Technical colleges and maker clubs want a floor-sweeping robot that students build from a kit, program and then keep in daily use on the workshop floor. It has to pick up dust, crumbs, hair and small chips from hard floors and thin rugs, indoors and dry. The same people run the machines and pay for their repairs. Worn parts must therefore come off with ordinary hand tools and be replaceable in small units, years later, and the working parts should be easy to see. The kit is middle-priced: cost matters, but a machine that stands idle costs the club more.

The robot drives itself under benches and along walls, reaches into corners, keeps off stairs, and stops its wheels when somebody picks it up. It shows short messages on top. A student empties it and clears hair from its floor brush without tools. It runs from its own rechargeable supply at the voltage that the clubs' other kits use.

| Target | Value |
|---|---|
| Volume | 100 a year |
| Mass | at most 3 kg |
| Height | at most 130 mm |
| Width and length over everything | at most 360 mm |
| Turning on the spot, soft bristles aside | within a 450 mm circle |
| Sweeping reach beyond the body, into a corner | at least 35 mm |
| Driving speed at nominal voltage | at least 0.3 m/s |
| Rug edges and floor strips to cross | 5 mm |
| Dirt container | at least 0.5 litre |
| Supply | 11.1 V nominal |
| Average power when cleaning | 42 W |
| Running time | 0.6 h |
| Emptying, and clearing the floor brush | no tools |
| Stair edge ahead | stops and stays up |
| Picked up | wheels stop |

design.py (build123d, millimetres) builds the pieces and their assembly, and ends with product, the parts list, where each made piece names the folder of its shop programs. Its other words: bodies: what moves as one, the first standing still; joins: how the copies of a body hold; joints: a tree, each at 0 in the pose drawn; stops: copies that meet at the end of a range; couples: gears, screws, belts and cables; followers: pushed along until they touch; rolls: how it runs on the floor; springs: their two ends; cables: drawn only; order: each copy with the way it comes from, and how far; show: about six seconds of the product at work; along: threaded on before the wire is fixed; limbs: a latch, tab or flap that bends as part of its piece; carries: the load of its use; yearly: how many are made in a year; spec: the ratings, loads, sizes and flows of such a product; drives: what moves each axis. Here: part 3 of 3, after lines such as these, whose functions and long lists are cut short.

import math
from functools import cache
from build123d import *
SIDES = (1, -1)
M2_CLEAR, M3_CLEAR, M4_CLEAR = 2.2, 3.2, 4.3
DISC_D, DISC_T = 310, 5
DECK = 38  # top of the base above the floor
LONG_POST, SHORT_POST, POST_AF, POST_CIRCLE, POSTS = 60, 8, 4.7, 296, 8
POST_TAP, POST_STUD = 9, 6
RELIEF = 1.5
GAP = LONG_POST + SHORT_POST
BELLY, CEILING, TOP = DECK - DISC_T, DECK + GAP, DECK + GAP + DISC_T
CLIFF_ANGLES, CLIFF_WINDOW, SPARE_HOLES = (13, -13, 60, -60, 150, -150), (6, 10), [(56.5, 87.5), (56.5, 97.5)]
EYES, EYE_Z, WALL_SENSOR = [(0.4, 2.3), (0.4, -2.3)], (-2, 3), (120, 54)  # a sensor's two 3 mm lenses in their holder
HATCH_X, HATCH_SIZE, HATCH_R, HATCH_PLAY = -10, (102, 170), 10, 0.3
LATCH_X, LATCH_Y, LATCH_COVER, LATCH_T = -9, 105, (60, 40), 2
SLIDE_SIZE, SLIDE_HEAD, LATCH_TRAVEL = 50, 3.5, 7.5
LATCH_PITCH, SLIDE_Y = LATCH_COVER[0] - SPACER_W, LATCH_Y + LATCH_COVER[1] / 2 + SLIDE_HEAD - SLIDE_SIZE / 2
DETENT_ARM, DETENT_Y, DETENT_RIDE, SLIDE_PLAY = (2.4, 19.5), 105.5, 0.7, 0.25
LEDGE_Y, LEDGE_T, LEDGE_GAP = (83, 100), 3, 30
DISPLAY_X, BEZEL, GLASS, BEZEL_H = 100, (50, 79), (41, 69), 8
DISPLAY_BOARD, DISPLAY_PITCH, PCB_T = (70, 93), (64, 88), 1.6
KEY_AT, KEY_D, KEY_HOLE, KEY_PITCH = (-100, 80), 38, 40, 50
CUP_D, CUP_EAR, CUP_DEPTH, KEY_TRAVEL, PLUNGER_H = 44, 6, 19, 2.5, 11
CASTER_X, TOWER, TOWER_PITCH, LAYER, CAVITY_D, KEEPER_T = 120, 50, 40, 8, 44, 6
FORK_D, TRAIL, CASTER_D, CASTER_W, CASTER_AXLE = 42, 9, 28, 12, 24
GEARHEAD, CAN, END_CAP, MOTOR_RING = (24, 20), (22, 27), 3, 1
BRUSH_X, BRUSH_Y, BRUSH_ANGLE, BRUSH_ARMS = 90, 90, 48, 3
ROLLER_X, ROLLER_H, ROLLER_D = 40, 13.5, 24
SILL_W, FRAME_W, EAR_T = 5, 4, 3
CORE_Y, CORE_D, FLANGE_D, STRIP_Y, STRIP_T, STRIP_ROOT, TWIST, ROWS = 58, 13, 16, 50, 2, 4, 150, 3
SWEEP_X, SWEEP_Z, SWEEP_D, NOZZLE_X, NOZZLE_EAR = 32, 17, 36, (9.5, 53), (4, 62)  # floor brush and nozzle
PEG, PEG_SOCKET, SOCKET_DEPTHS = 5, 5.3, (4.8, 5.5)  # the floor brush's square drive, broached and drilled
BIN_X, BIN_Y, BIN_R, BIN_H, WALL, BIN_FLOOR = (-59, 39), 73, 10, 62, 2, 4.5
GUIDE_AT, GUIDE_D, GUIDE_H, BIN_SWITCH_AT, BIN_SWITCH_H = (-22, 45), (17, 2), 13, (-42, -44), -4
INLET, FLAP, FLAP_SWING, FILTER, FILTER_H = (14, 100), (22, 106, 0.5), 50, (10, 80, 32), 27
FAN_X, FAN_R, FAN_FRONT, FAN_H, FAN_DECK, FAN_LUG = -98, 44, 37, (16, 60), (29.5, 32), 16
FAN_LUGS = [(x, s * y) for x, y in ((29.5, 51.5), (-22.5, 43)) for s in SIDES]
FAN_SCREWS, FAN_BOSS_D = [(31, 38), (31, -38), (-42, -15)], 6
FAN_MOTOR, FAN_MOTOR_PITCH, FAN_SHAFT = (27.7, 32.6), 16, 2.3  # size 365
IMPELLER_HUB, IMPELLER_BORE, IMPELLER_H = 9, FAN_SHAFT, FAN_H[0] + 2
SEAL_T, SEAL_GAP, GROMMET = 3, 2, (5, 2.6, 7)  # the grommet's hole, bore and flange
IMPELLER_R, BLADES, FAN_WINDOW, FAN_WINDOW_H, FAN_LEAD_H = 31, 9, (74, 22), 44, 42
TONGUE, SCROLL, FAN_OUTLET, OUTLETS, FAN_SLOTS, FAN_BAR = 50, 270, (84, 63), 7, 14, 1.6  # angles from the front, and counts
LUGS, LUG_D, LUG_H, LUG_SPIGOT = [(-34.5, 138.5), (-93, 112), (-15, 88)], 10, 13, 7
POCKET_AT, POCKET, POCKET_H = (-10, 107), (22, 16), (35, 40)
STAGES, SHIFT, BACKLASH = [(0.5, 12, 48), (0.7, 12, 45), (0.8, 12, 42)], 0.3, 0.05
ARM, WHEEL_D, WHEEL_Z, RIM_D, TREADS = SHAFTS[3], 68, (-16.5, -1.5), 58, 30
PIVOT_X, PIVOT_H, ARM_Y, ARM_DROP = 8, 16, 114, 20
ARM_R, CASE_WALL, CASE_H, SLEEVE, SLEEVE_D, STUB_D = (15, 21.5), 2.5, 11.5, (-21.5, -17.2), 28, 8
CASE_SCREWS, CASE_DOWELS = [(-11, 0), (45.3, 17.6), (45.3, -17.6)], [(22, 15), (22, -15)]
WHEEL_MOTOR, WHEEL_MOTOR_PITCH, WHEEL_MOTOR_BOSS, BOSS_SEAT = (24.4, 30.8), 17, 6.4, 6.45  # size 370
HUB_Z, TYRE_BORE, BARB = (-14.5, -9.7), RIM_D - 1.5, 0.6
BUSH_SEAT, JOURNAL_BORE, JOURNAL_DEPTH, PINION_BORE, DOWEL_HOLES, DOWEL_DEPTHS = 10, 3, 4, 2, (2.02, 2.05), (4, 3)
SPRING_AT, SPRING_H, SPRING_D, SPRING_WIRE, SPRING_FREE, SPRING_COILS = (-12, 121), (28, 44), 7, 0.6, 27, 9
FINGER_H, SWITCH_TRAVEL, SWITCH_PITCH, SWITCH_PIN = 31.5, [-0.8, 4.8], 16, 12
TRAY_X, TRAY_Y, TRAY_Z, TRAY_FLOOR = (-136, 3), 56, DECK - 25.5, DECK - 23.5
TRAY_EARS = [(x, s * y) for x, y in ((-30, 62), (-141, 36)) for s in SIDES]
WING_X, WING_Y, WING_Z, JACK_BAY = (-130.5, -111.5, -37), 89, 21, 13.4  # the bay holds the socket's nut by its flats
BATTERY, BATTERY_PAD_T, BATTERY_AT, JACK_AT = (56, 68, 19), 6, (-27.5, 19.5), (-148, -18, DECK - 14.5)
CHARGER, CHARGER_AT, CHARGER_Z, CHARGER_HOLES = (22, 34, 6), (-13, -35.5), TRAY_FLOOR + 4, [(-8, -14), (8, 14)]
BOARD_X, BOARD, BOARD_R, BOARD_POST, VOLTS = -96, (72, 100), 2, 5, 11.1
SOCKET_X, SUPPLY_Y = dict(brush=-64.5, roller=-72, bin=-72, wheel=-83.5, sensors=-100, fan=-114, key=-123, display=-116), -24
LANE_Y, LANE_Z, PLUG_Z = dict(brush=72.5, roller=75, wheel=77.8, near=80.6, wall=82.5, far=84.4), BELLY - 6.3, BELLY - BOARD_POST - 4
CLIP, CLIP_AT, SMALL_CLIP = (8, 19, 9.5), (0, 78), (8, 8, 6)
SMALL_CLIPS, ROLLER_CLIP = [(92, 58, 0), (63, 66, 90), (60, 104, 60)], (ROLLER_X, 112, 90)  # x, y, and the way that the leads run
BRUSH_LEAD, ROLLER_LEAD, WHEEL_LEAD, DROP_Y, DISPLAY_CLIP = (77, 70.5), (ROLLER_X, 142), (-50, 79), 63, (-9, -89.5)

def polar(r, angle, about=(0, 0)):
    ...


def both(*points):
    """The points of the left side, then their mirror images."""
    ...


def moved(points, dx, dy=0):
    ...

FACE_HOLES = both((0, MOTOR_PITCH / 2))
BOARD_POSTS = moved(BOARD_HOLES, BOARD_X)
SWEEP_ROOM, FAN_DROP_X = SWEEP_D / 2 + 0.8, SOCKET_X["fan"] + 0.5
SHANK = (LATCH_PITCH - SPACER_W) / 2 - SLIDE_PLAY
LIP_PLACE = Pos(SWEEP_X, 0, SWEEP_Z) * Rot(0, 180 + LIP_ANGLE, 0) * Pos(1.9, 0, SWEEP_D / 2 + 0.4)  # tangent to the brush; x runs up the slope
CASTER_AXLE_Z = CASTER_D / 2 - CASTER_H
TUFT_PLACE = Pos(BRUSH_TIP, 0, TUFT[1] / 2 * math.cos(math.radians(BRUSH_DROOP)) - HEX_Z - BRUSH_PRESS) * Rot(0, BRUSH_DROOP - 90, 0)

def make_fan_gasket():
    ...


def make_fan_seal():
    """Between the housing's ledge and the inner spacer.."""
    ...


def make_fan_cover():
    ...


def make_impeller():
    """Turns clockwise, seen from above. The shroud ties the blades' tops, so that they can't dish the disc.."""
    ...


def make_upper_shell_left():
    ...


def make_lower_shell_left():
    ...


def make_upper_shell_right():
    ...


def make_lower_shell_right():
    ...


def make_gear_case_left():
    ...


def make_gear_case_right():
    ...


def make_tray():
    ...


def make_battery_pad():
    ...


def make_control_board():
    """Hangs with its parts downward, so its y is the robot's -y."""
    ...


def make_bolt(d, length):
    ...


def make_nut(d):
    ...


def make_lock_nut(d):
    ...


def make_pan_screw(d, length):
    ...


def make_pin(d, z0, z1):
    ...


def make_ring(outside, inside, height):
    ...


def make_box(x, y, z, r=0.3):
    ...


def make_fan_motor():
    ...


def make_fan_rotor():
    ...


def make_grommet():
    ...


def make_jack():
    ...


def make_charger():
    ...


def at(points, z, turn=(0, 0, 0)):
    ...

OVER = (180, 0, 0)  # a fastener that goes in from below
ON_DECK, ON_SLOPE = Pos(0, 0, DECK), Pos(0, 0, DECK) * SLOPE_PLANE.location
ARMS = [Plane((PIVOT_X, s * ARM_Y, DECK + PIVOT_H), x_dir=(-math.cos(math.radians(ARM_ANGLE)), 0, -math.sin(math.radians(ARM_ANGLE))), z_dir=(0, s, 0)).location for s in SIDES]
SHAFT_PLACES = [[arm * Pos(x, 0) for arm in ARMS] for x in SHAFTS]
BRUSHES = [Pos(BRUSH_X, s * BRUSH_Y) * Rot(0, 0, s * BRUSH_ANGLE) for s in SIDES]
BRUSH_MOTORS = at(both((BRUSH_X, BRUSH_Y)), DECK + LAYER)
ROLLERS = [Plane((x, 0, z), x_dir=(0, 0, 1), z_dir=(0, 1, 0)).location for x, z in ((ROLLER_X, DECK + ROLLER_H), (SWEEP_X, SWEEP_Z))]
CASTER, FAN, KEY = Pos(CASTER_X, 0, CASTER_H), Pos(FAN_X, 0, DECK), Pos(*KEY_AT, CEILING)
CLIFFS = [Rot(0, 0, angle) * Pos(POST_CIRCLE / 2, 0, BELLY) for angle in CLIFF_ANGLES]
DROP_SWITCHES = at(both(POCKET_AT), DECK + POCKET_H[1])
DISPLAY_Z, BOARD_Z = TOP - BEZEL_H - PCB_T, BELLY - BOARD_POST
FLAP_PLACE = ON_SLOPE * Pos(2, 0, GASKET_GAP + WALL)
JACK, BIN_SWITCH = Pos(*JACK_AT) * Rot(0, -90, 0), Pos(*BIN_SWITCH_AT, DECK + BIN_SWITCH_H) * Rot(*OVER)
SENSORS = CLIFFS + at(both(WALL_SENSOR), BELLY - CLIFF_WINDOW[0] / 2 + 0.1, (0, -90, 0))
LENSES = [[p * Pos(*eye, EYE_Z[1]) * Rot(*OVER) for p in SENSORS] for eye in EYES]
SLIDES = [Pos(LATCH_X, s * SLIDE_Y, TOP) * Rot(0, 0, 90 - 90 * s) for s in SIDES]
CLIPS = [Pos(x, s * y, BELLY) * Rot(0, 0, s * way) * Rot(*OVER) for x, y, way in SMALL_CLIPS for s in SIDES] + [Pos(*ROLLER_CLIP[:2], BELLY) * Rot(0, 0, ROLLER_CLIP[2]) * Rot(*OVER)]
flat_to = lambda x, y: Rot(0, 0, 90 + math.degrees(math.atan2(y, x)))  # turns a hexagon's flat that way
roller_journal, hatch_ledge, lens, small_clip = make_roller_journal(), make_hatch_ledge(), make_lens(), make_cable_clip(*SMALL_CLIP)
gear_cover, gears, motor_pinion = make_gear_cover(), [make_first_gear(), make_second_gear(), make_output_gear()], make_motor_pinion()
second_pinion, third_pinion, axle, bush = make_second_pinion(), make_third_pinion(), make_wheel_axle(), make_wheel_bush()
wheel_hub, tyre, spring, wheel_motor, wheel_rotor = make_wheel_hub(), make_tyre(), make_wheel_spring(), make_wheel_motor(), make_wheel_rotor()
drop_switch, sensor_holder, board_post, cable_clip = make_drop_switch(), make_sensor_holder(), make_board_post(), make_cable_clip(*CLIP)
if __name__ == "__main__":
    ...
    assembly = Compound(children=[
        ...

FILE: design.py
        *[FAN * p * make_bolt(4, 35) for p in at(FAN_LUGS, GAP + DISC_T)],  # Fan bolt
        *[FAN * Pos(x, y, FAN_H[1] - FAN_LUG) * flat_to(min(x, 0), y) * Rot(*OVER) * make_lock_nut(4) for x, y in FAN_LUGS],  # Fan nut
        FAN * Pos(0, 0, FAN_DECK[1]) * make_fan_motor(),  # Fan motor-1
        FAN * Pos(0, 0, FAN_DECK[1]) * make_fan_rotor(),  # Fan rotor-1
        *[FAN * p * make_pan_screw(2.5, 5) for p in at(both((0, FAN_MOTOR_PITCH / 2)), FAN_DECK[0], OVER)],  # Fan motor screw
        FAN * Pos(0, 0, IMPELLER_H) * make_impeller(),  # Impeller-1
        FAN * Pos(0, 0, FAN_H[0] - WALL) * make_fan_cover(),  # Fan cover-1
        *[FAN * p * make_pan_screw(2.2, 9.5) for p in at(FAN_SCREWS, FAN_H[0] - WALL, OVER)],  # Fan cover screw
        FAN * Plane.YZ.location * Pos(0, FAN_WINDOW_H, FAN_FRONT) * make_fan_gasket(),  # Fan gasket-1
        FAN * Pos(0, 0, FAN_H[1] - SEAL_GAP) * make_fan_seal(),  # Fan seal-1

        FAN * Pos(0, FAN_R, FAN_LEAD_H) * Rot(-90, 0, 0) * make_grommet(),  # Fan grommet-1

        ON_DECK * make_upper_shell_left(),  # Upper shell left-1
        ON_DECK * make_upper_shell_right(),  # Upper shell right-1
        ON_DECK * make_lower_shell_left(),  # Lower shell left-1
        ON_DECK * make_lower_shell_right(),  # Lower shell right-1
        *[p * make_pan_screw(2.9, 16) for p in at(both(*LUGS), BELLY, OVER)],  # Shell screw
        ARMS[0] * make_gear_case_left(),  # Gear case left-1
        ARMS[1] * make_gear_case_right(),  # Gear case right-1
        *[p * Pos(0, 0, CASE_H) * gear_cover for p in ARMS],  # Gear cover
        *[arm * p * make_pin(2, 0, 6) for arm in ARMS for p in at(CASE_DOWELS, CASE_H - DOWEL_DEPTHS[0])],  # Case dowel
        *[arm * p * make_pan_screw(2.2, 9.5) for arm in ARMS for p in at(CASE_SCREWS, CASE_H + CASE_WALL)],  # Case screw
        *[p * wheel_motor for p in ARMS],  # Wheel motor
        *[p * wheel_rotor for p in ARMS],  # Wheel rotor
        *[arm * p * make_pan_screw(3, 5) for arm in ARMS for p in at(both((0, WHEEL_MOTOR_PITCH / 2)), WALL)],  # Wheel motor screw
        *[p * motor_pinion for p in ARMS],  # Motor pinion
        *[p * Rot(0, 0, 180 / STAGES[0][2]) * gears[0] for p in SHAFT_PLACES[1]],  # First gear
        *[p * second_pinion for p in SHAFT_PLACES[1]],  # Second pinion
        *[p * gears[1] for p in SHAFT_PLACES[2]],  # Second gear
        *[p * third_pinion for p in SHAFT_PLACES[2]],  # Third pinion
        *[p * Rot(0, 0, 180 / STAGES[2][2]) * gears[2] for p in SHAFT_PLACES[3]],  # Output gear
        *[p * axle for p in SHAFT_PLACES[3]],  # Wheel axle
        *[p * bush for p in SHAFT_PLACES[3]],  # Wheel bush
        *[p * wheel_hub for p in SHAFT_PLACES[3]],  # Wheel hub
        *[p * Pos(0, 0, sum(WHEEL_Z) / 2) * tyre for p in SHAFT_PLACES[3]],  # Tyre
        *[p * Pos(0, 0, HUB_Z[0] - 0.8) * make_ring(9, M3_CLEAR, 0.8) for p in SHAFT_PLACES[3]],  # Wheel washer
        *[p * Pos(0, 0, HUB_Z[0] - 0.8) * Rot(*OVER) * make_pan_screw(3, 6) for p in SHAFT_PLACES[3]],  # Wheel screw
        *[p * spring for p in at(both(SPRING_AT), DECK + SPRING_H[0])],  # Wheel spring
        *[p * drop_switch for p in DROP_SWITCHES],  # Drop switch
        *[p * make_pin(2, 0, SWITCH_PIN) for p in at(both(POCKET_AT), DECK + FINGER_H)],  # Drop plunger
        *[switch * Pos(s * SWITCH_PITCH / 2, 0, 1.5) * make_pan_screw(2.2, 6.5) for switch in DROP_SWITCHES + [BIN_SWITCH] for s in SIDES],  # Switch screw

        Pos(0, 0, 0) * make_tray(),  # Tray-1
        *[p * make_bolt(3, 12) for p in at(TRAY_EARS, BELLY - EAR_T, OVER)],  # Tray bolt
        Pos(*BATTERY_AT, TRAY_FLOOR) * make_box(*BATTERY, 3),  # Battery-1
        Pos(*BATTERY_AT, DECK - BATTERY_PAD_T) * make_battery_pad(),  # Battery pad-1
        JACK * make_jack(),  # Charging socket-1
        JACK * Pos(0, 0, -WALL) * Rot(*OVER) * make_nut(8),  # Socket nut-1
        Pos(*CHARGER_AT, CHARGER_Z) * make_charger(),  # Charger-1
        *[p * make_pan_screw(2.2, 6.5) for p in at(moved(CHARGER_HOLES, *CHARGER_AT), CHARGER_Z + PCB_T)],  # Charger screw
        Pos(BOARD_X, 0, BOARD_Z) * Rot(*OVER) * make_control_board(),  # Control board-1
        *[p * board_post for p in at(BOARD_POSTS, BELLY)],  # Board post
        *[p * make_nut(3) for p in at(BOARD_POSTS, DECK)],  # Board nut
        *[p * make_pan_screw(3, 5) for p in at(BOARD_POSTS, BOARD_Z - PCB_T, OVER)],  # Board screw
        *[p * sensor_holder for p in SENSORS],  # Sensor holder
        *[p * lens for p in LENSES[0]],  # Infrared emitter
        *[p * lens for p in LENSES[1]],  # Phototransistor
        *[p * cable_clip for p in at(both(CLIP_AT), BELLY, OVER)],  # Cable clip
        *[p * small_clip for p in CLIPS + at([DISPLAY_CLIP], CEILING - LEDGE_T, OVER)],  # Small cable clip
    ])


# The product

def n(piece, *numbers):
    return [f"{piece}-{k}" for k in numbers or (1,)]


def every(piece, count, group=1):
    """The names of the group-th set of count copies."""
    return n(piece, *range((group - 1) * count + 1, group * count + 1))


def of(k, *pieces):
    return [f"{piece}-{k}" for piece in pieces]


def made(name, material, finish, **more):
    return {name: {"folder": name.lower().replace(" ", "_"), "material": material, "finish": finish, **more}}


def unit(name, **parts):
    """A bought unit: each part with its finish, material, grams and threads."""
    return {piece.replace("_", " "): {"bought": name, **dict(zip(("finish", "material", "grams", "threads"), facts))} for piece, facts in parts.items()}


def standard(name, *pieces, finish="zinc steel"):
    return {piece: {"bought": name, "finish": finish} for piece in pieces}


def thread(d, pitch, z0, z1, points=((0, 0),), male=False):
    return [{"male": male, "d": d, "pitch": pitch, "from": [x, y, z0], "to": [x, y, z1]} for x, y in points]


def gearmotor(use, name):
    return unit(name, **{f"{use}_gearhead": ("#2b2b2b paint", "steel", 24, thread(2, 0.4, 0, 5, FACE_HOLES)), f"{use}_motor_flange": ("steel", "steel", 2),
                         f"{use}_motor": ("#0c0c0c paint", "steel", 32), f"{use}_motor_cap": ("#d81e1e plastic", "PA6", 1), f"{use}_motor_shaft": ("steel", "steel", 1)})


BLACK, NYLON, GREY, FROSTED = "#2f2f2d plastic", "#1e1e1e plastic", "#5c5c5a plastic", "clear"
STEEL, BRASS, ACETAL = "free-cutting steel 11SMnPb30", "brass C360", "acetal (POM)"
PIECES = {}
for names, material, finish in [
    (("Top disc", "Hatch", "Latch spacer", "Latch cover", "Motor collar", "Outer fan spacer", "Caster keeper"), "acrylic", BLACK),
    (("Base disc",), "acrylic", "#1b1b1a plastic"),
    (("Caster plate", "Motor block", "Front sill", "Long strip", "Short strip", "Rear sill", "Inner fan spacer", "Hatch ledge"), "acrylic", FROSTED),
    (("Open bearing cap",), "acrylic", GREY), (("Bearing cap",), ACETAL, GREY), (("Latch slide",), ACETAL, BLACK),
    (("Key cap",), "resin", FROSTED), (("Key cup",), "resin", "#c8cacc plastic"),
    (("Upper shell left", "Upper shell right", "Lower shell left", "Lower shell right", "Bin", "Bin lid", "Inlet frame", "Fan housing", "Fan cover"), "PA12", GREY),
    (("Gear case left", "Gear case right", "Gear cover", "Wheel hub", "Caster fork", "Brush hub", "Tray", "Sensor holder", "Bin spacer"), "PA12", NYLON),
    (("Roller core", "Floor core", "Nozzle", "Brush guard", "Idle carrier", "Drive carrier"), "PA12", NYLON),
    (("Impeller",), "PA12", "white plastic"),
    (("First gear", "Second gear", "Output gear"), ACETAL, "white plastic"), (("Caster wheel",), ACETAL, NYLON),
    (("Second pinion", "Third pinion", "Roller journal", "Drive journal", "Drive pulley", "King pin", "Caster axle"), STEEL, "steel"),
    (("Motor pinion",), BRASS, "brass"), (("Wheel bush",), "phosphor bronze", "bronze"), (("Wheel spring",), "spring steel", "steel"),
    (("Hatch pad", "Inlet gasket", "Fan gasket", "Fan seal", "Battery pad"), "foam", "dark grey foam"),
    (("Tyre", "Floor lip"), "rubber NR", "black rubber"), (("Control board",), "FR4", "green"),
    (("Motor bracket",), "aluminium 5052-H32", "aluminium"), (("Round coupling",), "aluminium 6061-T6", "aluminium"),
]:
    for name in names:
        PIECES |= made(name, material, finish)
PIECES |= made("Inlet flap", "rubber NR", "black rubber", flexible=True)
PIECES |= made("Long post", BRASS, "brass", threads=thread(3, 0.5, 0, POST_TAP) + thread(3, 0.5, LONG_POST, LONG_POST - POST_TAP))
PIECES |= made("Short post", BRASS, "brass", threads=thread(3, 0.5, -RELIEF, -POST_STUD, male=True) + thread(3, 0.5, SHORT_POST, SHORT_POST - POST_STUD))
PIECES |= made("Hexagon coupling", BRASS, "brass") | made("Wheel axle", STEEL, "steel") | made("Caster lid", "acrylic", "#1b1b1a plastic")
PIECES |= made("End plate", "acrylic", FROSTED) | made("Housing cover", "acrylic", FROSTED)
for name, pieces in {
    "ISO4017 M3x10": ("Upper post bolt",), "ISO4017 M3x12": ("Lower post bolt", "Latch bolt", "Bracket bolt", "Nozzle bolt", "Tray bolt"),
    "ISO4017 M3x16": ("Display bolt", "Key bolt", "Fan spacer bolt", "Ledge bolt"), "ISO4017 M3x22": ("Block bolt",), "ISO4017 M3x35": ("Caster bolt",),
    "ISO4017 M3x45": ("Housing bolt",), "ISO4017 M4x35": ("Fan bolt",), "ISO10511 M4": ("Fan nut",), "ISO10511 M3": ("Bracket nut",), "DIN137 M3": ("Block washer",), "ISO4035 M8x1": ("Socket nut",),
    "ISO4032 M3": ("Latch nut", "Display nut", "Key nut", "Block nut", "Deck nut", "Fan spacer nut", "Board nut"),
    "ISO4762 M3x16": ("King pin screw",), "ISO7089 M3": ("King pin washer",), "ISO7045 M3x12": ("End plate screw",), "ISO4026 M2x2.5": ("Brush set screw",), "ISO4026 M3x4": ("Roller set screw",),
    "ISO4762 M2x6": ("Roller motor screw",), "ISO7045 M2x12": ("Brush motor screw",), "ISO7045 M2.5x5": ("Fan motor screw",),
    "ISO7045 M3x5": ("Wheel motor screw", "Board screw"), "ISO7045 M3x6": ("Wheel screw",), "ISO7045 M3x8": ("Brush screw",),
    "TAPPING 2.2x6.5": ("Switch screw", "Charger screw"), "TAPPING 2.2x9.5": ("Case screw", "Fan cover screw", "Carrier screw"), "TAPPING 2.9x16": ("Shell screw",),
    "ISO2338 2x6": ("Case dowel",), "DIN6799 3.2": ("Caster axle clip", "Pulley clip"), "DIN6799 5": ("King pin clip",),
    "BEARING 624": ("Bearing inner ring", "Bearing outer ring"), "JACK 5.5x2.1": ("Charging socket",),
}.items():
    PIECES |= standard(name, *pieces)
PIECES |= gearmotor("Brush", "22 mm DC gear motor 12 V 4 W, 20:1, 245 rpm, with suppression capacitor")
PIECES |= gearmotor("Roller", "22 mm DC gear motor 12 V 7 W, 4:1, 1490 rpm, with suppression capacitor")
PIECES |= unit("370 DC motor 12 V 5 W, 5900 rpm, with knurled shaft, Hall encoder and suppression capacitor",
               Wheel_motor=("zinc steel", "steel", 56, thread(3, 0.5, 0, -3.5, both((0, WHEEL_MOTOR_PITCH / 2)))), Wheel_rotor=("blackened steel", "steel", 2))
PIECES |= unit("365 DC fan motor 12 V 24 W, 16600 rpm, with knurled shaft and suppression capacitor",
               Fan_motor=("zinc steel", "steel", 60, thread(2.5, 0.45, 0, 3.5, both((0, FAN_MOTOR_PITCH / 2)))), Fan_rotor=("steel", "steel", 1.5))
PIECES |= unit("128 x 64 graphic display module, ST7920, 5 V 0.3 W",
               Display_board=("green plastic", "FR4", 22), Display_bezel=("#4d4d4b paint", "steel", 24), Display_glass=("#8d8d8a plastic", "glass", 22))
PIECES |= unit("latching push switch 7 mm, 3 mm stroke, 24 V 1 A", Key_switch=("white plastic", "PA6", 2, thread(7, 0.75, 0, 6, male=True)), Key_plunger=("white plastic", "PA6", 0.2))
PIECES |= unit("panel nut M7 x 0.75", Key_switch_nut=("steel", "steel", 0.7, thread(7, 0.75, 0, 2)))
for use in ("Drop", "Bin"):
    PIECES |= unit("plunger detector switch with ears, 5.6 mm stroke, 30 V 0.1 A", **{f"{use}_switch": ("black plastic", "PA6", 1), f"{use}_plunger": ("red plastic", "PA6", 0.1)})
PIECES |= unit("lithium-ion battery pack, three 18650 cells, 11.1 V 2.6 Ah, with protection board and thermistor", Battery=("blue plastic", "lithium-ion", 150))
PIECES |= unit("lithium charger module for three cells, 15 to 24 V in, 12.6 V 1 A out, with fuse, reverse diode and thermistor input", Charger=("green plastic", "FR4", 7))
PIECES |= unit("infrared emitter 3 mm, 940 nm, beam 20 degrees, 1.3 V 100 mA", Infrared_emitter=("#22242e plastic", "epoxy", 0.1))
PIECES |= unit("phototransistor 3 mm with daylight filter, 30 V 20 mA", Phototransistor=("black plastic", "epoxy", 0.1))
PIECES |= unit("pleated filter 80 x 32 x 10", Filter=("white paper", "paper", 6))
PIECES |= unit("nylon bristle tuft 4.2 x 2.4 x 50", Bristle_tuft=("#262626 plastic", "nylon bristles", 0.4))
PIECES |= unit("flexible nylon bristle strip, 8 high", Roller_bristles=("light grey plastic", "nylon bristles", 1.2))
PIECES |= unit("flexible nylon bristle strip, 14 high", Floor_bristles=("#262626 plastic", "nylon bristles", 2))
PIECES |= unit("endless polyurethane round belt 2 x 104, 75 Shore A", Belt=("orange rubber", "rubber", 0.5))
PIECES |= unit("nylon spacer 6 x 3.2 x 3", Display_spacer=("white plastic", "PA6", 0.1))
PIECES |= unit("brass post M3 x 5, male and female", Board_post=("brass", "brass", 1.2, thread(3, 0.5, 0, 8, male=True) + thread(3, 0.5, -BOARD_POST, -1)))
PIECES |= unit("large washer DIN 9021 M3", Wheel_washer=("zinc steel", "steel", 0.3))
PIECES |= unit("self-adhesive cable clip 19 x 8", Cable_clip=("black plastic", "PA6", 0.5))
PIECES |= unit("self-adhesive cable clip 8 x 8", Small_cable_clip=("black plastic", "PA6", 0.3))
PIECES |= unit("rubber grommet for a 5 mm hole, bore 2.6", Fan_grommet=("black rubber", "rubber", 0.1))

X, Y, Z, DOWN = [1, 0, 0], [0, 1, 0], [0, 0, 1], [0, 0, -1]
HANDS = [(1, "left", 1), (2, "right", -1)]
spot = lambda place, *point: [round(v, 3) for v in (place * Pos(*(point or (0, 0, 0)))).position]
hinge = lambda name, on, place, axis, **more: {"name": name, "type": "hinge", "on": on, "moves": name, "at": place, "axis": axis, **more}
slide = lambda name, on, place, axis, span, **more: {"name": name, "type": "slide", "on": on, "moves": name, "at": place, "axis": axis, "range": span, **more}
put = lambda copies, way, travel=25: {"put": copies, "from": list(way), "travel": travel}
group = lambda name, first, *steps: {"group": name, "steps": [{"put": first}, *steps]}
minus = lambda way: [-v for v in way]
UNLATCHED = {"left latch": LATCH_TRAVEL, "right latch": LATCH_TRAVEL}

BODIES = {
    "frame": n("Base disc"),
    "caster swivel": of(1, "Caster fork", "Caster axle", "Caster axle clip"),
    "caster wheel": n("Caster wheel"),
    "roller": of(1, "Roller core", "Drive journal", "Roller journal", "Round coupling", "Roller motor shaft") + every("Roller bristles", ROWS) + every("Roller set screw", 2) + every("Bearing inner ring", 2),
    "floor brush": of(1, "Floor core", "Drive pulley", "Pulley clip") + n("Roller journal", 2) + every("Floor bristles", ROWS) + n("Bearing inner ring", 3, 4, 5),
    "impeller": of(1, "Impeller", "Fan rotor"),
    "key": of(1, "Key cap", "Key plunger"),
    "hatch": n("Hatch") + every("Hatch pad", 2),
    "bin": of(1, "Bin", "Bin lid", "Inlet flap", "Filter"),
    "bin switch": n("Bin plunger"),
}
JOINTS = [
    hinge("caster swivel", "frame", spot(CASTER), Z),
    hinge("caster wheel", "caster swivel", spot(CASTER, -TRAIL, 0, CASTER_AXLE_Z), Y),
    hinge("roller", "frame", spot(ROLLERS[0]), Y),
    hinge("floor brush", "frame", spot(ROLLERS[1]), Y),
    hinge("impeller", "frame", spot(FAN, 0, 0, FAN_DECK[1]), DOWN),
    slide("key", "frame", spot(KEY), DOWN, [0, KEY_TRAVEL], holds_by=of(1, "Key switch", "Key plunger")),
    slide("hatch", "frame", [HATCH_X, 0, TOP], Z, [0, 90], after=UNLATCHED, comes_out=True, holds_by="hand"),
    slide("bin", "frame", [HATCH_X, 0, DECK], Z, [0, 80], after={**UNLATCHED, "hatch": 90}, comes_out=True, holds_by="hand"),
    slide("bin switch", "frame", spot(BIN_SWITCH), Z, SWITCH_TRAVEL),
]
STOPS = [{"joint": "key", "at": 0, "between": of(1, "Key cap", "Top disc")}, {"joint": "key", "at": KEY_TRAVEL, "between": of(1, "Key cap", "Key cup")}]
COUPLES = [{"follows": "floor brush", "drive": "roller", "between": of(1, "Drive pulley", "Roller core"), "belt": "Belt-1"}]
DRIVES = [  # speeds and torques hold at 12 V, with the pack charged
    {"joint": "roller", "by": of(1, "Roller gearhead", "Roller motor shaft"), "rated": 0.02, "peak": 0.06, "speed": 8940},
    {"joint": "impeller", "by": of(1, "Fan motor", "Fan rotor"), "rated": 0.009, "peak": 0.03, "speed": 99600},
]
# Liquid thread locker crazes acrylic: king pin, brush, set and motor screws have a dry nylon patch instead
# The wheel gears and both caster pins run in plastic-safe grease
JOINS = [
    ["Rear sill-1", "Base disc-1", "glue"], ["Floor lip-1", "Brush guard-1", "glue"], ["Brush guard-1", "Nozzle-1", "snap"], ["Battery pad-1", "Battery-1", "glue"],
    ["Fan gasket-1", "Fan housing-1", "glue"], ["Inlet flap-1", "Bin-1", "glue"], ["Bin lid-1", "Bin-1", "snap"], ["Filter-1", "Bin-1", "snap"],
    ["Impeller-1", "Fan rotor-1", "press"], ["Key cap-1", "Key plunger-1", "glue"],
    ["Inlet gasket-1", "Inlet frame-1", "glue"], ["Fan seal-1", "Fan housing-1", "glue"], ["Fan grommet-1", "Fan housing-1", "snap"],
    ["Open bearing cap-1", "End plate-1", "glue"], ["Bearing cap-1", "End plate-2", "press"],
    ["Drive journal-1", "Roller core-1", "press"], ["Roller journal-1", "Roller core-1", "press"], ["Roller journal-2", "Floor core-1", "press"],
    ["Bearing outer ring-3", "Idle carrier-1", "press"], *[[ring, "Drive carrier-1", "press"] for ring in n("Bearing outer ring", 4, 5)],
    *[[strip, core, "glue"] for core, strips in (("Roller core-1", "Roller bristles"), ("Floor core-1", "Floor bristles")) for strip in every(strips, ROWS)],
    *[[f"Sensor holder-{k}", other, "glue"] for k in range(1, len(SENSORS) + 1) for other in ("Base disc-1", *of(k, "Infrared emitter", "Phototransistor"))],
    *[[clip, "Base disc-1", "glue"] for clip in every("Small cable clip", len(CLIPS))], [f"Small cable clip-{len(CLIPS) + 1}", "Hatch ledge-2", "glue"],
]
LIMBS = [{"name": "inlet flap", "of": "Inlet flap-1", "box": [[-FLAP[0], -FLAP[1], -1], [FLAP[0] / 2 - 5, FLAP[1], 1]], "at": spot(FLAP_PLACE, FLAP[0] / 2 - 5, 0, FLAP[2]), "axis": Y, "range": [0, FLAP_SWING]}]
FOLLOWERS = [{"joint": "bin switch", "between": of(1, "Bin plunger", "Bin"), "toward": 1}]
SPRINGS, WHEEL_ORDER, BRUSH_ORDER = [], [], []
for k, hand, s in HANDS:
    arm, wheel, brush, latch, switch = (f"{hand} {name}" for name in ("arm", "wheel", "brush", "latch", "drop switch"))
    shafts = [f"{hand} rotor", f"{hand} second shaft", f"{hand} third shaft", wheel]
    case, upper, lower, out = f"Gear case {hand}-1", f"Upper shell {hand}-1", f"Lower shell {hand}-1", [0, s, 0]
    meshes = [of(k, "Motor pinion", "First gear"), of(k, "Second pinion", "Second gear"), of(k, "Third pinion", "Output gear")]
    BODIES |= {
        arm: [case] + of(k, "Gear cover", "Wheel motor", "Wheel bush") + every("Case dowel", 2, k) + every("Case screw", 3, k) + every("Wheel motor screw", 2, k),
        shafts[0]: of(k, "Wheel rotor", "Motor pinion"), shafts[1]: of(k, "First gear", "Second pinion"), shafts[2]: of(k, "Second gear", "Third pinion"),
        wheel: of(k, "Output gear", "Wheel axle", "Wheel hub", "Tyre", "Wheel washer", "Wheel screw"),
        brush: of(k, "Brush motor shaft", "Hexagon coupling", "Brush set screw", "Brush hub", "Brush screw") + every("Bristle tuft", BRUSH_ARMS, k),
        latch: n("Latch slide", k), switch: n("Drop plunger", k),
    }
    JOINTS += [
        hinge(arm, "frame", spot(ARMS[k - 1]), minus(Y), range=[0, ARM_DROP], lifted=True),
        *[hinge(name, arm, spot(places[k - 1]), Y) for name, places in zip(shafts, SHAFT_PLACES)],
        hinge(brush, "frame", spot(BRUSH_MOTORS[k - 1]), [0, 0, -s]),
        slide(latch, "frame", [LATCH_X, s * LATCH_Y, TOP], out, [0, LATCH_TRAVEL], holds_by=[f"Latch slide-{k}", f"Latch spacer-{2 * k}"]),
        slide(switch, "frame", spot(DROP_SWITCHES[k - 1]), DOWN, SWITCH_TRAVEL),
    ]
    STOPS += [{"joint": arm, "at": 0, "between": [case, upper]}, {"joint": arm, "at": ARM_DROP, "between": [case, lower]},
              *[{"joint": latch, "at": end, "between": [f"Latch slide-{k}", f"Latch spacer-{2 * k}"]} for end in (0, LATCH_TRAVEL)]]
    COUPLES += [{"follows": shafts[i], "drive": shafts[i + 1], "ratio": -STAGES[i][2] / STAGES[i][1], "between": meshes[i]} for i in (2, 1, 0)]
    DRIVES += [{"joint": wheel, "by": of(k, "Wheel motor", "Wheel rotor"), "rated": 0.2, "peak": 0.6, "speed": 674},
               {"joint": brush, "by": of(k, "Brush gearhead", "Brush motor shaft"), "rated": 0.05, "peak": 0.11, "speed": 1470}]
    FOLLOWERS.append({"joint": switch, "between": [f"Drop plunger-{k}", case], "toward": 1})
    for edge, end, spacer in ((s, "front", 2 * k - 1), (-s, "rear", 2 * k)):
        detent, root, inner = f"{hand} {end} detent", DETENT_Y - SLIDE_Y - DETENT_ARM[1], SHANK - DETENT_ARM[0]
        xs = sorted((edge * (inner - 1), edge * (SHANK + 2)))
        LIMBS.append({"name": detent, "of": f"Latch slide-{k}", "box": [[xs[0], root + 1, -1], [xs[1], DETENT_Y - SLIDE_Y + 3, LATCH_T + 1]],
                      "at": spot(SLIDES[k - 1], edge * (SHANK + inner) / 2, root, LATCH_T / 2), "axis": [0, 0, edge], "range": [0, 2.5]})
        FOLLOWERS.append({"joint": detent, "between": [detent, f"Latch spacer-{spacer}"], "toward": -1})
    SPRINGS.append({"copy": f"Wheel spring-{k}", **{end: [body, [SPRING_AT[0], s * SPRING_AT[1], DECK + h]] for end, body, h in zip(("from", "to"), (arm, "frame"), SPRING_H)}})
    JOINS += [[*of(k, *pair), "press"] for pair in (("Motor pinion", "Wheel rotor"), ("First gear", "Second pinion"), ("Second gear", "Third pinion"), ("Output gear", "Wheel axle"))]
    JOINS += [[*of(k, "Tyre", "Wheel hub"), "press"]]  # the tyre is stretched on over the rim's barbs
    JOINS += [[f"Wheel bush-{k}", case, "press"]]
    JOINS += [[tuft, f"Brush hub-{k}", "glue"] for tuft in every("Bristle tuft", BRUSH_ARMS, k)]
    JOINS += [[*of(k, "Wheel screw", "Wheel axle"), "glue"]]  # thread locker
    JOINS += [[f"Hatch pad-{k}", "Hatch-1", "glue"], [f"Cable clip-{k}", "Base disc-1", "glue"]]
    WHEEL_ORDER += [
        group(f"{hand} first gear", n("Second pinion", k), put(n("First gear", k), minus(out), 12)),
        group(f"{hand} second gear", n("Third pinion", k), put(n("Second gear", k), out, 12)),
        group(f"{hand} axle", n("Wheel axle", k), put(n("Output gear", k), out, 12)),
        group(wheel, n("Wheel hub", k), put(n("Tyre", k), out)),
        group(arm, [case], put(n("Wheel bush", k), out), put(of(k, "Wheel motor", "Wheel rotor"), minus(out), 35), put(every("Wheel motor screw", 2, k), out),
              put(n("Motor pinion", k), out), *[put([f"@{hand} {name}"], out, 30) for name in ("axle", "first gear", "second gear")],
              put(every("Case dowel", 2, k), out), put(n("Gear cover", k), out), put(every("Case screw", 3, k), out),
              put([f"@{wheel}"], minus(out), 45), put(n("Wheel washer", k), minus(out)), put(n("Wheel screw", k), minus(out))),
        group(f"{hand} upper shell", [upper], put(of(k, "Drop switch", "Drop plunger"), Z), put(every("Switch screw", 2, k), Z)),
        put([lower], Z, 30), put([f"@{arm}"], Z, 75), put(n("Wheel spring", k), Z), put([f"@{hand} upper shell"], Z, 55), put(every("Shell screw", 3, k), DOWN),
    ]
    set_way = [*polar(1, s * BRUSH_ANGLE), 0]
    BRUSH_ORDER += [
        group(f"{brush} drive", of(k, "Brush gearhead", "Brush motor flange", "Brush motor", "Brush motor cap", "Brush motor shaft"),
              put(n("Hexagon coupling", k), DOWN), put(n("Brush set screw", k), set_way, 10), put(n("Motor block", k), DOWN, 35),
              put(every("Brush motor screw", 2, k), DOWN), put(n("Motor collar", k), Z, 60)),
        put([f"@{brush} drive"], Z, 80), put(every("Block washer", 3, k), DOWN), put(every("Block bolt", 3, k), DOWN), put(every("Block nut", 3, k), Z, 50),
        group(brush, n("Brush hub", k), *[put([tuft], (BRUSHES[k - 1] * Rot(0, 0, i * 360 / BRUSH_ARMS) * TUFT_PLACE).z_axis.direction * -1, 10)
                                          for i, tuft in enumerate(every("Bristle tuft", BRUSH_ARMS, k))]),
    ]

bearing = lambda k, way: put(of(k, "Bearing inner ring", "Bearing outer ring"), way)
ORDER = [
    {"put": n("Base disc")},
    group("bin seat", n("Bin spacer"), put(of(1, "Bin switch", "Bin plunger"), DOWN), put(every("Switch screw", 2, 3), DOWN)), put(["@bin seat"], Z), put(n("Rear sill"), Z),
    put(every("Sensor holder", len(SENSORS)), DOWN), put(every("Infrared emitter", len(CLIFFS)) + every("Phototransistor", len(CLIFFS)), Z),
    put(n("Infrared emitter", 7, 8) + n("Phototransistor", 7, 8), minus(X), 8), put(every("Cable clip", 2) + every("Small cable clip", len(CLIPS)), DOWN),
    put(n("Caster plate"), Z), put(n("Caster plate", 2), Z), put(n("Caster lid"), Z), put(n("Caster keeper"), DOWN), put(every("Caster bolt", 4), DOWN, 40),
    group("caster", n("Caster fork"), put(n("King pin"), Z, 30), {"put": n("King pin clip"), "path": [[-8, 0, 0], [0, 0, -40]]},
          put(n("Caster wheel"), DOWN, 35), put(n("Caster axle"), Y, 40), put(n("Caster axle clip"), DOWN, 12)),
    put(["@caster"], DOWN, 40), put(n("King pin washer"), Z), put(n("King pin screw"), Z),
    *WHEEL_ORDER,
    group("roller", n("Roller core"), {"put": every("Roller bristles", ROWS), "in_place": "wound"}, put(n("Drive journal"), Y), put(n("Roller journal"), minus(Y)),
          put(n("End plate"), Y, 30), bearing(1, Y), put(n("Open bearing cap"), Y)),
    put(["@roller"], Z, 45), put(n("End plate", 2), minus(Y), 15), put(every("End plate screw", 4), DOWN),
    put(n("Front sill"), X, 12), put(n("Long strip"), X, 12), put(n("Short strip"), X, 12), put(n("Long strip", 2), X, 12),
    put(n("Inlet frame"), Z, 35), put(n("Housing cover"), Z), put(n("Inlet gasket"), [-1, 0, 1], 12),
    put(n("Nozzle"), DOWN, 45), put(every("Housing bolt", 3), DOWN, 50), put(every("Deck nut", 2), Z), put(every("Nozzle bolt", 2), DOWN, 40),
    group("brush drive", n("Drive carrier"), bearing(4, Y), bearing(5, minus(Y)), put(n("Drive pulley"), Y), put(n("Pulley clip"), DOWN, 12)),
    put(["@brush drive"], DOWN, 30), put(every("Carrier screw", 2), minus(Y), 12),
    # The ring goes over the roller's end through the open bearing seat, and is stretched round the pulley as its carrier goes in; it is changed the same way
    {"put": n("Belt"), "in_place": "threaded"}, bearing(2, minus(Y)), put(n("Bearing cap"), minus(Y)),
    group("floor brush", n("Floor core"), {"put": every("Floor bristles", ROWS), "in_place": "wound"}, put(n("Roller journal", 2), Y), bearing(3, Y), put(n("Idle carrier"), Y)),
    {"put": ["@floor brush"], "path": [[0, PEG, 0], [0, 0, -40]]},
    group("guard", n("Brush guard"), put(n("Floor lip"), LIP_PLACE.x_axis.direction * -1, 12)), put(["@guard"], DOWN, 35),
    group("roller drive", of(1, "Roller gearhead", "Roller motor flange", "Roller motor", "Roller motor cap", "Roller motor shaft"), put(n("Motor bracket"), minus(Y), 35),
          put(every("Roller motor screw", 2), minus(Y)), put(n("Round coupling"), minus(Y)), put(n("Roller set screw", 2), Z)),
    put(["@roller drive"], Y, 90), put(every("Bracket bolt", 4), Z, 40), put(every("Bracket nut", 4), DOWN), put(n("Roller set screw"), Z),
    *BRUSH_ORDER,
    put(every("Board post", 4), DOWN), put(every("Board nut", 4), Z), put(n("Control board"), DOWN), put(every("Board screw", 4), DOWN),
    put(every("Long post", POSTS), Z, 70), put(every("Lower post bolt", POSTS), DOWN), put(every("Short post", POSTS), Z),
    group("fan", n("Fan housing"), put(of(1, "Fan motor", "Fan rotor"), Z, 55), put(every("Fan motor screw", 2), DOWN), put(n("Impeller"), DOWN),
          put(n("Fan cover"), DOWN), put(every("Fan cover screw", 3), DOWN), put(n("Fan gasket"), X), put(n("Fan seal"), Z), put(n("Fan grommet"), Y, 8)),
    group("key", n("Key cup"), put(of(1, "Key switch", "Key plunger"), DOWN), put(n("Key switch nut"), Z), put(n("Key cap"), Z)),
    group("hatch", n("Hatch"), put(every("Hatch pad", 2), DOWN)),
    group("top deck", n("Top disc"), put(n("Inner fan spacer"), DOWN), put(every("Fan spacer bolt", 4), Z), put(every("Fan spacer nut", 4), DOWN),
          put(n("Outer fan spacer"), DOWN), put(["@fan"], DOWN, 60), put(every("Fan bolt", 4), Z, 40), put(every("Fan nut", 4), DOWN, 40),
          put(["@key"], DOWN), put(every("Key bolt", 2), Z), put(every("Key nut", 2), DOWN, 35),
          put(every("Display bolt", 4), Z), put(every("Display spacer", 4), DOWN), put(of(1, "Display board", "Display bezel", "Display glass"), DOWN), put(every("Display nut", 4), DOWN),
          put(["@hatch"], Z), put(every("Latch spacer", 4), Z), put(every("Latch slide", 2), Z), put(every("Latch cover", 2), Z), put(every("Latch bolt", 4) + every("Ledge bolt", 4), Z),
          put(every("Hatch ledge", 2), DOWN), put(every("Latch nut", 8), DOWN), put(n("Small cable clip", len(CLIPS) + 1), DOWN)),
    group("bin", n("Bin"), put(n("Inlet flap"), Z, 55), put(n("Filter"), Z, 40), put(n("Bin lid"), Z)),
    put(every("Deck nut", 2, 2), Z), put(["@bin"], Z, 80), put(["@top deck"], Z, 75), put(every("Upper post bolt", POSTS), Z),
    # The tray covers the board's sockets, so it goes on once fan, key and display are plugged in; the battery's plug is the last
    group("tray", n("Tray"), put(n("Socket nut"), Z), put(n("Charging socket"), minus(X)), put(n("Charger"), Z), put(every("Charger screw", 2), Z),
          put(n("Battery"), Z, 30), put(n("Battery pad"), Z)),
    put(["@tray"], DOWN, 40), put(every("Deck nut", 2, 3), minus(X)), put(every("Tray bolt", 4), DOWN, 40),
    put(["@left brush"], DOWN, 35), put(["@right brush"], DOWN, 35), put(every("Brush screw", 2), DOWN),
]


def lead(d, colours, *points, first="frame"):
    """One core for each colour, bundled, in straight runs between the points, with a bend of over three diameters at each corner."""
    points, spread = [Vector(*p) for p in points], d / 2 / math.sin(math.pi / len(colours))
    ways = [(b - a).normalized() for a, b in zip(points, points[1:])]
    stops = [(points[0], ways[0])]
    for corner, before, after in zip(points[1:], ways, ways[1:]):
        reach = (3.3 * d + 2 * spread) * math.tan(math.radians(before.get_angle(after)) / 2)
        stops += [(corner - before * reach, before), (corner + after * reach, after)]
    stops.append((points[-1], ways[-1]))
    stops = [stop for k, stop in enumerate(stops) if k == 0 or (stop[0] - stops[k - 1][0]).length > 0.8]
    sides = [ways[-1].cross(Vector(Z)).normalized()]  # the cores lie side by side at the plug, and don't twist
    for (_, after), (_, before) in zip(stops[::-1], stops[-2::-1]):
        sides.insert(0, sides[0] - (before + after) * (sides[0].dot(before) / (1 + before.dot(after))))
    core = lambda u, v: [[first if k == 0 else "frame", [round(c, 2) for c in p + side * u + way.cross(side) * v], [round(c, 3) for c in way]]
                         for k, ((p, way), side) in enumerate(zip(stops, sides))]
    return [{"d": d, "finish": f"{colour} rubber", "through": core(*polar(spread, k * 360 / len(colours)))} for k, colour in enumerate(colours)]


def plugged(socket, y, s, shift=0):
    """The last corner of a lead, and its plug in the socket on the board's edge."""
    return (SOCKET_X[socket] + shift, s * y, PLUG_Z), (SOCKET_X[socket] + shift, s * (BOARD[1] / 2 - 3), PLUG_Z)


def lane(name, s):
    """Straight through the wide clip and into the tray's wing."""
    return (CLIP_AT[0] + 14, s * LANE_Y[name], LANE_Z), (WING_X[2] - 5, s * LANE_Y[name], LANE_Z)


# Supply rails
#   Charge 12.6 V, 1 A  socket in the tray's tail, for a 15 to 24 V adapter -> charger module (fuse, reverse diode, thermistor input) -> the pack's protection board
#   VBAT  11.1 V, 5 A   battery pack -> J1 -> fuse F1 -> Q1; the power key (J2) and the bin switch (J12) in series switch Q1, and so either cuts every drive
#   VM    11.1 V        wheel motors, 0.4 A each and 1.2 A at peak, from the H-bridge U2 (J3, J4); side brush motors, 0.35 A each, from Q2 (J5, J6),
#                       whose leads are alike, plus on pin 1: J6 has its poles crossed, so that the brushes turn against each other;
#                       roller motor, 0.6 A and 1.8 A jammed, from Q3 (J7); fan motor, 2 A and 6.7 A jammed, from Q4 (J8, a 10 A plug).
#                       Each of the four branches has a shunt that the controller reads, which starts the motors softly and stops a jammed one;
#                       behind that, brushes, roller and fan have resettable fuses (F2, F3, F4).
#                       Infrared emitters, four in series on each side with 120 ohm, 50 mA, pulsed by Q5 so that daylight is subtracted (J10, J11)
#   +5V   0.2 A         converter U1 -> controller A1, display (J9), wheel encoders and drop switches (J3, J4; either switch stops the drives), J11, multiplexer U3)
#                       The display's lead carries +5V, ground, SID (its pin R/W) and clock (E); at its header CS (RS), RST and BLA are linked to VDD, and PSB and BLK to VSS, for serial mode
#   Each lead ends in a keyed plug; ground cores that share a pin, and the emitters' series links, are spliced before it. Plugs and splices aren't drawn
BATTERY_SIDE, CAP_Z, CLIP_Z = BATTERY_AT[1] - BATTERY[1] / 2, DECK + LAYER + GEARHEAD[1] + MOTOR_RING + CAN[1] + END_CAP / 2, BELLY - SMALL_CLIP[2] / 2
POWER, TWIN, FOUR, WHEEL_CORES = ["red", "black"], ["black"] * 2, ["black"] * 4, ["black"] * 5

CABLES = [
    *lead(1.8, POWER, *[(x, y, PLUG_Z - 1) for x, y in ((-29, BATTERY_SIDE), (-29, -40), (-45, -40), (-45, SUPPLY_Y), (BOARD_X + BOARD[0] / 2 - 9, SUPPLY_Y))]),  # a loop lets the tray down
    *lead(1.3, POWER, *[(JACK_AT[0] + x, *JACK_AT[1:]) for x in (13, 18)], *[(x, CHARGER_AT[1], TRAY_FLOOR + 2) for x in (-118, -36)], (CHARGER_AT[0] - CHARGER[0] / 2, CHARGER_AT[1], CHARGER_Z + 0.8)),
    *lead(1.3, POWER + ["white"], *[(CHARGER_AT[0], y, CHARGER_Z + 4) for y in (CHARGER_AT[1] + CHARGER[1] / 2 - 6, BATTERY_SIDE)]),  # the third core is the thermistor's
    *lead(1.2, TWIN, (*ROLLER_LEAD, DECK + ROLLER_H - CAN[0] / 2), (*ROLLER_LEAD, CLIP_Z), (ROLLER_X, ROLLER_CLIP[1] - 7, CLIP_Z), *[(ROLLER_X, y, PLUG_Z) for y in (92, LANE_Y["roller"])],
          *lane("roller", 1), *plugged("roller", LANE_Y["roller"], 1)),
    *lead(1.3, TWIN, (FAN_X, FAN_MOTOR[0] / 2, CEILING - 5), (FAN_X, 24, CEILING - 5), (FAN_X, 24, DECK + FAN_LEAD_H), (FAN_X, 56, DECK + FAN_LEAD_H),
          (SOCKET_X["fan"] + 1, DROP_Y, DECK + 12), *plugged("fan", DROP_Y, 1, 1)),
    *lead(1.1, TWIN, (*KEY_AT, CEILING - CUP_DEPTH - 12), (*KEY_AT, DECK + 24), *[(FAN_DROP_X - 5, DROP_Y, z) for z in (DECK + 8, PLUG_Z)], *plugged("key", TRAY_Y - 2, 1)),
    *lead(0.8, TWIN, *[(BIN_SWITCH_AT[0] - 2, y, CLIP_Z) for y in (BIN_SWITCH_AT[1] - 3, -DROP_Y)], (SOCKET_X["bin"], -DROP_Y, CLIP_Z - 2), plugged("bin", DROP_Y, -1)[1]),
    *lead(1, FOUR, *[(DISPLAY_X - 30, -20, z) for z in (DISPLAY_Z, DISPLAY_Z - 11)], *[(x, DISPLAY_CLIP[1], CEILING - LEDGE_T - SMALL_CLIP[2] / 2) for x in (52, -80)],
          (SOCKET_X["display"], -DROP_Y - 6, DECK + 32), (SOCKET_X["display"], -DROP_Y, DECK + 8), *plugged("display", DROP_Y, -1)),
]
for k, hand, s in HANDS:
    side = lambda *points: [(x, s * y, z) for x, y, z in points]
    cap_side, socket = polar(CAN[0] / 2, math.degrees(math.atan2(BRUSH_LEAD[1] - BRUSH_Y, BRUSH_LEAD[0] - BRUSH_X)), (BRUSH_X, BRUSH_Y)), spot(ARMS[k - 1], 10, 0, -WHEEL_MOTOR[1] - 4.6)
    inward = lambda angle, r, z: (*polar(POST_CIRCLE / 2 - r, angle), z)
    near, far, rear = ([inward(angle, r, BELLY - 1) for r in (2, 12)] for angle in CLIFF_ANGLES[::2])
    (_, clip_y, _), (clip_x, _, _), (drop_x, _), wheel_y = *SMALL_CLIPS[:2], WHEEL_LEAD, LANE_Y["wheel"]
    round_motor = lambda name, shift: [(102, clip_y + shift, CLIP_Z), (clip_x + shift, clip_y + shift, CLIP_Z), (clip_x + shift, 74, CLIP_Z), (clip_x + shift - 1, LANE_Y[name], LANE_Z)]
    CABLES += [
        *lead(1.1, TWIN, *side((*cap_side, CAP_Z), (*BRUSH_LEAD, CAP_Z), (*BRUSH_LEAD, LANE_Z), (48, LANE_Y["brush"], LANE_Z)), *lane("brush", s), *plugged("brush", LANE_Y["brush"], s)),
        *lead(1, WHEEL_CORES, socket, *side((-12, WHEEL_LEAD[1], socket[2] - 4), (-22, WHEEL_LEAD[1], socket[2] + 6), (drop_x + 4, wheel_y, socket[2] + 6), (drop_x + 4, wheel_y, PLUG_Z)),
              *plugged("wheel", wheel_y, s, 1.5), first=f"{hand} arm"),
        *lead(0.8, TWIN, *side((POCKET_AT[0], POCKET_AT[1] - 3, DECK + POCKET_H[1] + 2), (POCKET_AT[0], 85, DECK + POCKET_H[1] + 2), (drop_x - 4, wheel_y, DECK + 30), (drop_x - 4, wheel_y, LANE_Z + 1),
              (SOCKET_X["wheel"] - 3, wheel_y, LANE_Z + 1)), *plugged("wheel", DROP_Y, s, -3)),
        *lead(0.7, FOUR, *side(*[(WALL_SENSOR[0] - x, WALL_SENSOR[1], CLIP_Z) for x in (4, 10)], *round_motor("wall", 1.1)), *lane("wall", s), *plugged("sensors", LANE_Y["wall"], s, 1.5)),
        *lead(0.7, FOUR, *side(*near, *round_motor("near", -1.1)), *lane("near", s), *plugged("sensors", LANE_Y["near"], s, 4)),
        *lead(0.7, FOUR, *side(*far, *[inward(CLIFF_ANGLES[2], r, z) for r, z in ((21, CLIP_Z), (35, CLIP_Z), (43, LANE_Z))], (48, LANE_Y["far"], LANE_Z)), *lane("far", s), *plugged("sensors", LANE_Y["far"], s, -1)),
        *lead(0.7, FOUR, *side(*rear), *plugged("sensors", 72, s, -4)),
    ]

product = {
    "name": "DIY sweeping robot (floor vacuum chassis)",
    "yearly": 100,
    "pieces": PIECES,
    "bodies": BODIES,
    "joins": JOINS,
    "joints": JOINTS,
    "stops": STOPS,
    "couples": COUPLES,
    "followers": FOLLOWERS,
    "springs": SPRINGS,
    "limbs": LIMBS,
    "drives": DRIVES,
    "carries": [{"on": ["Bin-1"], "newtons": 2}],
    "rolls": {"along": X, "wheels": [["left wheel", "Tyre-1"], ["right wheel", "Tyre-2"], ["caster wheel", "Caster wheel-1"]]},
    "cables": CABLES,
    "order": ORDER,
    "show": [
        {"move": {"key": KEY_TRAVEL}, "seconds": 0.3},
        {"move": {"key": 0, "inlet flap": 40}, "seconds": 0.3},
        {"move": {"roll": 300, "left brush": 1080, "right brush": 1080, "roller": 2160, "impeller": 3600}, "seconds": 3, "steady": True},
        {"move": {**UNLATCHED, "inlet flap": 0}, "seconds": 0.5},
        {"move": {"hatch": 90}, "seconds": 0.9},
        {"move": {"bin": 75}, "seconds": 1},
    ],
    "spec": {"size": [None, None, TOP + 6.5], "grams": 2600, "volts": VOLTS, "watts": 42, "run_hours": 0.6,
             "flows": [{"of": "air", "in": [SWEEP_X + 17.4, 0, SWEEP_Z + 4], "out": [*(round(v, 1) for v in polar(FAN_R - 1, FAN_OUTLET[0] + 3 * FAN_OUTLET[1] / OUTLETS, (FAN_X, 0))), DECK + FAN_H[0] + 7],
                        "open": {"inlet flap": FLAP_SWING}}]},
}
